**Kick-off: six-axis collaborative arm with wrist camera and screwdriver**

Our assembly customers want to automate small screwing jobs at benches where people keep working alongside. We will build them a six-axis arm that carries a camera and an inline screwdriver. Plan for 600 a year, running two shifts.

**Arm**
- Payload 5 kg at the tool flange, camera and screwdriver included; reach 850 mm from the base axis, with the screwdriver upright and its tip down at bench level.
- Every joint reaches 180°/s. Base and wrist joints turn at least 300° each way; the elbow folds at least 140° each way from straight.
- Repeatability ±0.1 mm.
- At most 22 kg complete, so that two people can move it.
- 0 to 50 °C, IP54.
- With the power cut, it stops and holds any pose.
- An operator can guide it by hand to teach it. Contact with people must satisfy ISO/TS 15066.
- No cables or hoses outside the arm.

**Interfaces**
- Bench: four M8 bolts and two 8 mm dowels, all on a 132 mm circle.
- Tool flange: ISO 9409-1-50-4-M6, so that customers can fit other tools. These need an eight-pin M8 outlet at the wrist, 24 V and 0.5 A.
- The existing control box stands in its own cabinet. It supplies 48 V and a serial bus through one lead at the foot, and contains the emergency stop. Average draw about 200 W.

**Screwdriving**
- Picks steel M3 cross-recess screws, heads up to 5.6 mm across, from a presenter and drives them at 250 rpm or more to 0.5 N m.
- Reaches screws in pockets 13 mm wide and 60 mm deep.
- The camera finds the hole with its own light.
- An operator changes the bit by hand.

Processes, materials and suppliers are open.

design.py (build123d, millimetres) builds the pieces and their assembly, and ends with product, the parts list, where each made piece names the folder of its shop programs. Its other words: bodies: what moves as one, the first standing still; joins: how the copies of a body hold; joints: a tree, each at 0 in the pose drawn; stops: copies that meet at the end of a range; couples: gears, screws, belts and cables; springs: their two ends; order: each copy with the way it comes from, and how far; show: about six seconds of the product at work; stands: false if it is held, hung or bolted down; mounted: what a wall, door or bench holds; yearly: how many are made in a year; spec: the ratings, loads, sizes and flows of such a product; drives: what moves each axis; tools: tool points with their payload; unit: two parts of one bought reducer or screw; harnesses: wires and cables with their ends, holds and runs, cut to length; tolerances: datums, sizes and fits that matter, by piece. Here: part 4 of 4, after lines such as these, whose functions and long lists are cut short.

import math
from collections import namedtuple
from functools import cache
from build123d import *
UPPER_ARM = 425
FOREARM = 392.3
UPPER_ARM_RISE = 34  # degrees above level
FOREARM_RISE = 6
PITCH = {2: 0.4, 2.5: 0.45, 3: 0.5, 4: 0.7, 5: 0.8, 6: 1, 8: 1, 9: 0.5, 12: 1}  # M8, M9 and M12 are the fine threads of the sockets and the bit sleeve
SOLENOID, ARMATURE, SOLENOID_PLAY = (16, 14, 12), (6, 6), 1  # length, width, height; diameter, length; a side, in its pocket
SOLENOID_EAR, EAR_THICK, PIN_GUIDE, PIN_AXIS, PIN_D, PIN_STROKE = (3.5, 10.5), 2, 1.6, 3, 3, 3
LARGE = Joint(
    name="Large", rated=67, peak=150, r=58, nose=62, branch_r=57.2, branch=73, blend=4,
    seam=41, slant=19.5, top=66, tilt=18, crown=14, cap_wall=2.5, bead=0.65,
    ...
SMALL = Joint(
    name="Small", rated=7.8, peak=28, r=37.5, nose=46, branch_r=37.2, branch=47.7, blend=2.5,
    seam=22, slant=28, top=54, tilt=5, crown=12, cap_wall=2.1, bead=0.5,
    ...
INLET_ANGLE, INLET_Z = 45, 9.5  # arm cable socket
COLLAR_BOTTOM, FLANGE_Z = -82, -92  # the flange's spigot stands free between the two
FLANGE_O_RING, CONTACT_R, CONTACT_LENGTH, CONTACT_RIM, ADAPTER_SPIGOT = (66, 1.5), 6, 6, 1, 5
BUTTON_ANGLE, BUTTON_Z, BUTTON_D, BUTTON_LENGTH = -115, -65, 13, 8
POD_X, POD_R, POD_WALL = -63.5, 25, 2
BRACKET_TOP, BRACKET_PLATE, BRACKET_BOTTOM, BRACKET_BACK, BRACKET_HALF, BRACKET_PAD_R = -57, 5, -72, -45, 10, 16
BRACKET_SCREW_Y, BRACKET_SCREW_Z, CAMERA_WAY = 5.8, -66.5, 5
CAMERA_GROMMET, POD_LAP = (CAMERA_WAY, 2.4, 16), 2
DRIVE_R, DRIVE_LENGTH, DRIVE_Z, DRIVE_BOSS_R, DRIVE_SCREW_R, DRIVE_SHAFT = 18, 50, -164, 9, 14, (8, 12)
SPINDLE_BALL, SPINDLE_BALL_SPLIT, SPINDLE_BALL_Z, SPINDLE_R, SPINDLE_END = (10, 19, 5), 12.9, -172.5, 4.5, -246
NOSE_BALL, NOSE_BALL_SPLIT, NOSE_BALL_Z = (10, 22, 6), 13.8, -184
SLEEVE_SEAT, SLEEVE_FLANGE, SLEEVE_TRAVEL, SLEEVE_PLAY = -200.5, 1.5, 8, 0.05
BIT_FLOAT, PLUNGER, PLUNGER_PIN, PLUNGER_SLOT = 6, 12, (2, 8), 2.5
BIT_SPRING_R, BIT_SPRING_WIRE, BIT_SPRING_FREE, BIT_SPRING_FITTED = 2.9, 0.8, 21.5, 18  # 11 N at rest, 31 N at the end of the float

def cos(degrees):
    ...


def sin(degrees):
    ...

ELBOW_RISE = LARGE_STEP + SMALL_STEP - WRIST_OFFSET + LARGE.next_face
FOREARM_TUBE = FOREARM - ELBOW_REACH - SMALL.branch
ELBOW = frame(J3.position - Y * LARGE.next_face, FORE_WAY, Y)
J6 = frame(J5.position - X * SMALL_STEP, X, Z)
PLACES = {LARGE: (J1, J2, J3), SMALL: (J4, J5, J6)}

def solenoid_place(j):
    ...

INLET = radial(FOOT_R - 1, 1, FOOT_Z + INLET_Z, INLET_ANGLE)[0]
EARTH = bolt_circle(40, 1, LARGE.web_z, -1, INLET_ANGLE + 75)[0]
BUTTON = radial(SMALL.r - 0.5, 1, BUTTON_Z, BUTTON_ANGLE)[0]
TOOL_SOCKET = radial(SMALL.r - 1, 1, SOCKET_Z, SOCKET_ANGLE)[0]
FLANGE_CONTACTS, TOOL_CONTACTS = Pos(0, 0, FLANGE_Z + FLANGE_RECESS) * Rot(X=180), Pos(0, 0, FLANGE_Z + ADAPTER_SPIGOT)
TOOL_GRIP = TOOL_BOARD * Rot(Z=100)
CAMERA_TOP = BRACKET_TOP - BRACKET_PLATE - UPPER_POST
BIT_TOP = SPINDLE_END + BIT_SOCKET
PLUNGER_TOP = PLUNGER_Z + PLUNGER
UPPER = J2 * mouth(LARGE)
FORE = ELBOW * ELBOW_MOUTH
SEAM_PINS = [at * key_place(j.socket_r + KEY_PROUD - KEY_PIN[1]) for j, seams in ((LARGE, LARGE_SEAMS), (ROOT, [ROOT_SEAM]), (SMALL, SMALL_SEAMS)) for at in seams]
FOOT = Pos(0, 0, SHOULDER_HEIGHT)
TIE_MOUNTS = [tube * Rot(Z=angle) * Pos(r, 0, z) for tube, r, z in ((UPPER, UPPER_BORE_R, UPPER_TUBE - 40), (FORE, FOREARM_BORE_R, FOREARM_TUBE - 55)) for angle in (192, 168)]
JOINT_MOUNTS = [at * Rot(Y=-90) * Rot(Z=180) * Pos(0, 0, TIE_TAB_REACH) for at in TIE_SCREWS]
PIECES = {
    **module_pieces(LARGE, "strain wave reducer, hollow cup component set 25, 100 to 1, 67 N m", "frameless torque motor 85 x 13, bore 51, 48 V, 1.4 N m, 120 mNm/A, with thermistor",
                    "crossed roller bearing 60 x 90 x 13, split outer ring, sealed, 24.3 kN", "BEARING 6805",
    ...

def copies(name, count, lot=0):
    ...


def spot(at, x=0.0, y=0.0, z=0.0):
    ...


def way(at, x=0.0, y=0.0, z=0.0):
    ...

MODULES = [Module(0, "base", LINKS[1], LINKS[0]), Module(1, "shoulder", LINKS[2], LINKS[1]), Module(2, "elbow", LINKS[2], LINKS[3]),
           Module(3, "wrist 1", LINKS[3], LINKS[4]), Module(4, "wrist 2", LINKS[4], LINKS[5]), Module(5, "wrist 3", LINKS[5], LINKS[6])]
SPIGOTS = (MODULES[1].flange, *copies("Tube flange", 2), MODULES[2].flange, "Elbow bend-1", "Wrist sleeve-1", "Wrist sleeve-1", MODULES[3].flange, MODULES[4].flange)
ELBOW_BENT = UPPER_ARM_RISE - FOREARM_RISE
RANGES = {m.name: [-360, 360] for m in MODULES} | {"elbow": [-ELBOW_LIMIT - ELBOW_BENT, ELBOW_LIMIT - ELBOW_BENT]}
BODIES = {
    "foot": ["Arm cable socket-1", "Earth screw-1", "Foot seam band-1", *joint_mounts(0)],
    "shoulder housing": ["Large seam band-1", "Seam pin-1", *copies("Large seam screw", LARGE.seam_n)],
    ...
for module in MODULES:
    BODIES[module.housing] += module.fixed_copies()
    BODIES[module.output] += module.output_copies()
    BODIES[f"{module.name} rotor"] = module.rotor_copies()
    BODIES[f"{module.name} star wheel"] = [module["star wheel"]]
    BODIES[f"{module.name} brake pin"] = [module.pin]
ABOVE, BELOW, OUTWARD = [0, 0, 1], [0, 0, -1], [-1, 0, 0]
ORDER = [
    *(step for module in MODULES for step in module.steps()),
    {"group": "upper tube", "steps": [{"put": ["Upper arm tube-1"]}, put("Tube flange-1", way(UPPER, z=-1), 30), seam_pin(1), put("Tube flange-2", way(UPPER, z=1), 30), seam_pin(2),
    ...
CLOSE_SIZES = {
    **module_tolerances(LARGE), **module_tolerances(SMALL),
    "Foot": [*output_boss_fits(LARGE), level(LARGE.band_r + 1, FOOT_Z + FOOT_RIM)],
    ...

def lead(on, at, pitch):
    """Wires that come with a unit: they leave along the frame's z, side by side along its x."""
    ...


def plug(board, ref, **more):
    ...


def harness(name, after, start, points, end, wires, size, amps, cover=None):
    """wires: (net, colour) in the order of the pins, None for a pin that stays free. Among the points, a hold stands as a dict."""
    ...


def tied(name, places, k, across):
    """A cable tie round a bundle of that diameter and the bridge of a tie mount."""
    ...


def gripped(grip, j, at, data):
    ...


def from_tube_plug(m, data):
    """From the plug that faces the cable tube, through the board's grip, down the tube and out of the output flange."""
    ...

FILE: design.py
def from_branch_plug(m, data, across):
    """From the plug that faces the branch, down past the motor case."""
    j, y = m.j, 5 if data else -5
    notch = spot(m.at, j.case_r + 4, y, j.board_z - 5)
    if not m.mounts:
        return [notch, spot(m.at, j.case_r + 4, y, 0.4 * j.way_r)]
    tie = tied("Joint tie mount", JOINT_MOUNTS, 2 * m.mounts + data, across)
    return [notch, tie | {"after": tie["tie"]}, spot(m.at, j.case_r + 7, 2.4 * y, 0.3 * j.tie_z)]  # tied while the branch is open

def link_points(k, data, across):
    """The way from node k to the next, held on both sides of the joint that it crosses; the socket in the foot is node 0, the tool board node 7."""
    y = 5 if data else -5
    if k == 0:
        sweep = [spot(FOOT * Rot(Z=INLET_ANGLE + angle), r, 0, LARGE.web_z - 13) for r, angle in (((22, -95), (10, -120)) if data else ((34, -150), (22, -185)))]
        return [tied("Joint tie mount", JOINT_MOUNTS, data, across), *sweep, *reversed(from_tube_plug(MODULES[0], data))]
    start = from_branch_plug(MODULES[k - 1], data, across) if k < 3 else from_tube_plug(MODULES[k - 1], data)
    if k == 6:
        return [*start, gripped("Small wire grip-4", SMALL, J6 * TOOL_GRIP, data)]
    between = {2: [spot(UPPER, -30, y, 0), tied("Tie mount", TIE_MOUNTS, data, across)],
               3: [spot(ELBOW, 12, -y, 0.7 * ELBOW_RISE), spot(FORE, 0, -y, 0), tied("Tie mount", TIE_MOUNTS, 2 + data, across), spot(FORE, -18, -y, FOREARM_TUBE)]}.get(k, [])
    return [*start, *between, *reversed(from_tube_plug(MODULES[k], data) if k < 2 else from_branch_plug(MODULES[k], data, across))]


def link_harness(k, data):
    boards = [None, *(m["drive board"] for m in MODULES), "Tool board-1"]
    tube, branch = ("J3", "J4") if data else ("J7" if k == 3 else "J1", "J2")
    after = ("Earth screw-1", "Large seam band-1", "Large seam band-2", "Small seam band-1", "Small seam band-3", "Small seam band-4", "Board screw-26")[k]
    start = plug(boards[k], branch if k < 3 else tube, fitted_in_place=k > 2 and not data) if k else lead("Arm cable socket-1", FOOT * INLET * Pos(0, 2.5 if data else -2, -7) * Rot(X=180), 1.2)
    end, name = plug(boards[k + 1], ("J2" if data else "J1") if k == 6 else tube if k < 2 else branch), f"{'Bus' if data else 'Power'} {k + 1}"
    size, across, amps = BUS_WIRE if data else POWER_WIRES[k]
    return harness(name, after, start, link_points(k, data, across), end, BUS if data else WRIST_FEED if k == 3 else POWER, size, amps, "twisted" if data or k == 2 else None)


def motor_harness(m):
    j, large = m.j, m.j is LARGE
    start = lead(m.several("end winding", 2)[1], m.at * Pos(0, j.lead_r, j.stack_z + j.stack + j.winding) * Rot(Z=180), 2.4 if large else 1.75)
    points = [spot(m.at, 0, j.lead_r + 1, j.plate_top), spot(m.at, 0, j.bore_r - 7, j.board_z - 1)]
    return harness(f"Motor {m.number + 1}", m.shared("Board screw", 4)[0], start, points, plug(m["drive board"], "J5", fitted_in_place=True),
                   [("PHASE_U", "yellow"), ("PHASE_V", "green"), ("PHASE_W", "blue")], *(("AWG18 silicone", 11.3) if large else ("AWG22 silicone", 1.5)))


def thermistor_harness(m):
    j = m.j
    start = lead(m.several("end winding", 2)[1], m.at * Pos(0, j.lead_r - 2, j.stack_z + j.stack + j.winding), 0.9)
    points = [spot(m.at, 0, j.lead_r - 2.5, j.plate_top + 2), spot(m.at, 9, j.lead_r, j.plate_top + 6), spot(m.at, 12, j.board_r + 2, j.board_z - 1)]
    return harness(f"Thermistor {m.number + 1}", m.shared("Board screw", 4)[0], start, points, plug(m["drive board"], "J8"), [("T_WINDING", "white"), GROUND], "AWG28 PTFE", 0.01)


def brake_harness(m):
    start = lead(m.solenoid, m.at * solenoid_place(m.j) * Pos(SOLENOID[0] - 4, 0, PIN_AXIS + SOLENOID[2] / 2) * Rot(Z=90), 2)
    return harness(f"Brake {m.number + 1}", m.shared("Board screw", 4)[0], start, [], plug(m["drive board"], "J6"), [("+48V_BRAKE", "orange"), ("BRAKE", "grey")], "AWG28 PTFE", 0.1)


GROUND = ("GND", "black")
POWER, WRIST_FEED = ([(net, "red")] * 2 + [GROUND] * 2 for net in ("+48V", "+48V_WRIST>+48V"))
BUS, TOOL_BUS = ([(f"{name}_A", "white"), (f"{name}_B", "violet")] for name in ("RS485", "TOOL"))
SPINDLE_FEED = [("SPINDLE_48V", "red"), GROUND, None, *TOOL_BUS]
# All that twists is fine-stranded: size, the bundle's width, amps in a wire. A full turn twists the 118 mm on a large joint's axis by 3,060 degrees a metre
# (AWG24 bears 3,440), and a wrist's 91 mm or more by 3,940 at most (AWG26 bears 3,950); the free length beyond takes its share as well.
BUS_WIRE = ("AWG26 PTFE flex", 1.8, 0.06)
POWER_WIRES = [*(("AWG24 PTFE flex", 2.4, amps / 2) for amps in (7, 6, 4.5, 2.8)), *(("AWG26 PTFE flex", 2.1, amps / 2) for amps in (2.2, 1.6, 1))]
TOOL_IO = list(zip(("IN2", "IN3", "IN1", "IN0", "TOOL_24V", "OUT1", "OUT0", "GND"), ("white", "brown", "green", "yellow", "grey", "pink", "blue", "red")))
CUT_LENGTHS = {
    **{f"{name} {m.number + 1}": [lengths[m.j is SMALL]] for m in MODULES for name, *lengths in (("Motor", 43, 31), ("Brake", 12, 10))},
    **{f"Thermistor {m.number + 1}": [38] for m in MODULES[:3]},
    **{f"Power {k}": lengths for k, lengths in enumerate(([95, 196, 17], [30, 168, 17], [30, 276, 116], [13, 450, 116], [10, 128, 25], [10, 128, 25], [10, 100, 11]), 1)},
    **{f"Bus {k}": lengths for k, lengths in enumerate(([65, 185, 11], [34, 164, 11], [34, 276, 121], [11, 456, 120], [10, 127, 26], [10, 127, 26], [10, 100, 8]), 1)},
    "Earth": [70], "Guide button": [12], "Tool socket": [19], "Camera": [65, 28], "Flange": [45], "Spindle": [80]}
CAMERA_RELIEF = {"by": "Camera grommet-1", "at": spot(J6, BRACKET_BACK + CAMERA_GROMMET[2] / 2, 0, BRACKET_SCREW_Z), "along": way(J6, x=1)}  # then filled with silicone round the leads
SPINDLE_COIL = [spot(J6 * Rot(Z=90 * k), 7.5, 0, FLANGE_Z - 6 - 1.4 * k) for k in range(6)]  # the slack that lets the motor be plugged in outside the neck
HARNESSES = [
    *(make(module) for module in MODULES for make in (motor_harness, brake_harness)), *map(thermistor_harness, MODULES[:3]),
    *(link_harness(k, data) for k in range(7) for data in (False, True)),
    harness("Earth", "Earth screw-1", lead("Arm cable socket-1", FOOT * INLET * Pos(-3, 1.5, -7) * Rot(X=180), 2.5), [spot(FOOT * INLET, -3, 2, -24)],
            {"on": "Earth screw-1", "by": "ring M4", "at": spot(FOOT * EARTH), "out": way(FOOT * EARTH, y=1), "row": BELOW}, [("PE", "green-yellow")], "AWG18 silicone", 0),
    harness("Guide button", "Guide button-1", lead("Guide button-1", J6 * BUTTON * Pos(0, 0, -BUTTON_LENGTH) * Rot(X=180, Z=90), 1), [],
            plug("Tool board-1", "J5"), [("BUTTON", "white"), ("GND", "black")], "AWG28 PTFE", 0.01),
    harness("Tool socket", "Tool socket-1", lead("Tool socket-1", J6 * TOOL_SOCKET * Pos(0, 0, -7) * Rot(X=180, Z=90), 0.8), [], plug("Tool board-1", "J6", fitted_in_place=True), TOOL_IO, "AWG28 PTFE", 0.6),
    harness("Camera", "Post screw-1", lead("Camera-1", J6 * Pos(POD_X, 0, CAMERA_TOP) * Rot(Z=90), 0.9), [spot(J6, POD_X + 2, 0, -85), CAMERA_RELIEF],
            plug("Tool board-1", "J4", fitted_in_place=True), [("+24V", "brown"), GROUND, *TOOL_BUS], "AWG26 PTFE", 0.1),
    harness("Flange", "Bracket screw-1", lead("Flange contact block-1", J6 * FLANGE_CONTACTS * Pos(0, 0, -CONTACT_LENGTH) * Rot(X=180), 1), [],
            plug("Tool board-1", "J3"), SPINDLE_FEED, "AWG26 PTFE", 0.6),
    harness("Spindle", "Neck screw-1", lead("Tool contact block-1", J6 * TOOL_CONTACTS * Pos(0, 0, -CONTACT_LENGTH) * Rot(X=180), 1), SPINDLE_COIL,
            {"on": "Spindle gear motor-1", "by": "JST PH 5", "at": spot(J6, z=DRIVE_Z + DRIVE_LENGTH), "out": ABOVE, "row": OUTWARD}, SPINDLE_FEED, "AWG26 PTFE", 0.6),
]


# ================================================================ a working cycle
def plumb(turn, inward, up):
    """Joint values that swing the arm, and move the tool from where it is drawn while it stays plumb."""
    out = UPPER_ARM * cos(UPPER_ARM_RISE) + FOREARM * cos(FOREARM_RISE) - inward
    high = UPPER_ARM * sin(UPPER_ARM_RISE) + FOREARM * sin(FOREARM_RISE) + up
    bent = math.degrees(math.acos((out**2 + high**2 - UPPER_ARM**2 - FOREARM**2) / (2 * UPPER_ARM * FOREARM)))
    rise = math.degrees(math.atan2(high, out) + math.atan2(FOREARM * sin(bent), UPPER_ARM + FOREARM * cos(bent)))
    return {"base": turn, "shoulder": round(UPPER_ARM_RISE - rise, 2), "elbow": round(bent - ELBOW_BENT, 2), "wrist 1": round(FOREARM_RISE - rise + bent, 2)}


SCREW_TURNS = 7  # of an M3 screw
SCREW_FEED, BIT_PRESSED = SCREW_TURNS * PITCH[3], BIT_FLOAT / 2
SHOW = [
    {"move": plumb(-25, 380, 90), "seconds": 1.2},  # over the screw presenter
    {"move": {**plumb(-25, 380, 10), "spindle": 180}, "seconds": 0.6},  # pick a screw
    {"move": {**plumb(15, 200, 150), "wrist 2": 25, "wrist 3": 150}, "seconds": 1.4},  # the camera looks for the hole
    {"move": {**plumb(0, 0, 0), "wrist 2": 0, "wrist 3": 0}, "seconds": 1.4},
    {"move": {**plumb(0, 0, -40), "bit float": BIT_PRESSED}, "seconds": 0.4},
    {"move": {**plumb(0, 0, -40 - SCREW_FEED), "sleeve": SCREW_FEED + 1, "spindle": 180 + 360 * SCREW_TURNS}, "seconds": 1.4, "steady": True},  # drive it
    {"move": {**plumb(0, 0, 0), "sleeve": 0, "bit float": 0}, "seconds": 0.6},
]

product = {
    "name": "Six-axis collaborative robot arm with camera and screwdriver",
    "yearly": 600,
    "pieces": PIECES,
    "bodies": BODIES,
    "joins": [*(join for module in MODULES for join in module.joins()),
              # Retaining compound fills and seals the seats that are never opened; the seam screws carry the load.
              *([flange, "Upper arm tube-1", "glue"] for flange in copies("Tube flange", 2)), ["Forearm tube-1", "Elbow bend-1", "glue"],
              *([pin, spigot, "press"] for pin, spigot in zip(copies("Seam pin", len(SEAM_PINS)), SPIGOTS)),
              *([dowel, "Collar-1", "press"] for dowel in (*copies("Bracket dowel", 2), "Flange pin-1")),
              *([mount, tube, "glue"] for k, tube in enumerate(("Upper arm tube-1", "Forearm tube-1")) for mount in copies("Tie mount", 2, k)),
              ["Guide button-1", "Collar-1", "glue"], ["Camera window-1", "Camera-1", "glue"], ["Dome plug-1", "Camera dome-1", "glue"],
              ["Tool dowel-1", "Tool flange-1", "press"],  # m6 in H7 is a light press; every such pin is shut in as well
              ["Spindle bearing inner ring-1", "Spindle-1", "press"], ["Spindle bearing outer ring-1", "Motor plate-1", "glue"],
              ["Nose bearing inner ring-1", "Spindle-1", "press"], ["Plunger pin-1", "Spindle-1", "press"],
              ["Flange contact block-1", "Tool flange-1", "glue"], ["Tool contact block-1", "Tool adapter-1", "glue"],
              ["Camera grommet-1", "Collar-1", "press"], ["Small wire grip-4", "Tool board-1", "press"],
              ["Bit magnet-1", "Bit plunger-1", "glue"], ["Bit-1", "Bit magnet-1", "magnet"]],
    "joints": [*(joint for module in MODULES for joint in module.joints(RANGES[module.name])),
               {"name": "spindle", "type": "hinge", "on": "tool", "moves": "spindle", "at": spot(J6, z=SPINDLE_BALL_Z), "axis": BELOW},
               {"name": "bit float", "type": "slide", "on": "spindle", "moves": "bit", "at": spot(J6, z=BIT_TOP), "axis": ABOVE, "range": [0, BIT_FLOAT]},
               {"name": "sleeve", "type": "slide", "on": "tool", "moves": "sleeve", "at": spot(J6, z=SLEEVE_SEAT), "axis": ABOVE, "range": [0, SLEEVE_TRAVEL]}],
    "stops": [{"joint": "sleeve", "at": 0, "between": ["Bit sleeve-1", "Driver nose-1"]}, {"joint": "sleeve", "at": SLEEVE_TRAVEL, "between": ["Bit sleeve-1", "Nose bearing inner ring-1"]},
              *({"joint": "bit float", "at": end, "between": ["Bit plunger-1", "Plunger pin-1"]} for end in (0, BIT_FLOAT)),
              *({"joint": f"{m.name} brake", "at": end, "between": [m.pin, m.solenoid]} for m in MODULES for end in (0, PIN_STROKE))],
    "springs": [{"copy": "Sleeve spring-1", "from": ["sleeve", spot(J6, z=SLEEVE_SEAT + SLEEVE_FLANGE)], "to": ["tool", spot(J6, z=NOSE_BALL_Z)]},
                {"copy": "Bit spring-1", "from": ["bit", spot(J6, z=PLUNGER_TOP)], "to": ["spindle", spot(J6, z=PLUNGER_TOP + BIT_SPRING_FITTED)]}],
    "couples": [{"follows": f"{m.name} motor", "drive": m.name, "ratio": 100 if m.output_first else -100, "between": [m["wave generator"], m["flexspline"]], "unit": True} for m in MODULES],
    # Rated is the gears' figure at 2,000 rpm; their mean load may be 108 and 11 N m, and 5 kg at full reach ask 107 and 9.4.
    # The brakes slip at 195 and 30 N m (140 to 250 and 22 to 39, for a friction of 0.25 to 0.45); the gears bear 284 and 54 for a moment.
    "drives": [*({"joint": m.name, "by": [m["stator"], m["rotor"]], "rated": m.j.rated, "peak": m.j.peak, "speed": 180, "brake": True} for m in MODULES),
               {"joint": "spindle", "by": ["Spindle gear motor-1", "Spindle gear motor shaft-1"], "rated": 0.6, "peak": 1.8, "speed": 1800}],
    "tools": [{"on": "Tool flange-1", "at": spot(J6, z=FLANGE_Z), "payload_kg": 5}],  # the 5 kg include camera and screwdriver, but are counted on top of them
    "order": ORDER,
    "tolerances": {name: {"general": "ISO 2768-mK", "features": features} for name, features in CLOSE_SIZES.items()}
    | {"together": [[f"{j.name} output hub", f"{j.name} output shaft"] for j in PLACES]},  # reamed through both and the flexspline's boss between them
    "harnesses": HARNESSES,
    "show": SHOW,
    "stands": False,
    "mounted": ["Foot-1"],
    # IP54 holds for the arm on its bench, up to the collar's grommets, and for the camera in its drained pod; the screwdriver is not sealed
    "spec": {"grams": 19700, "volts": 48, "watts": 200, "ip": 54, "celsius": [0, 50], "mates": [["Foot-1", "PCD 132"], ["Tool flange-1", "PCD 50"]]},
}
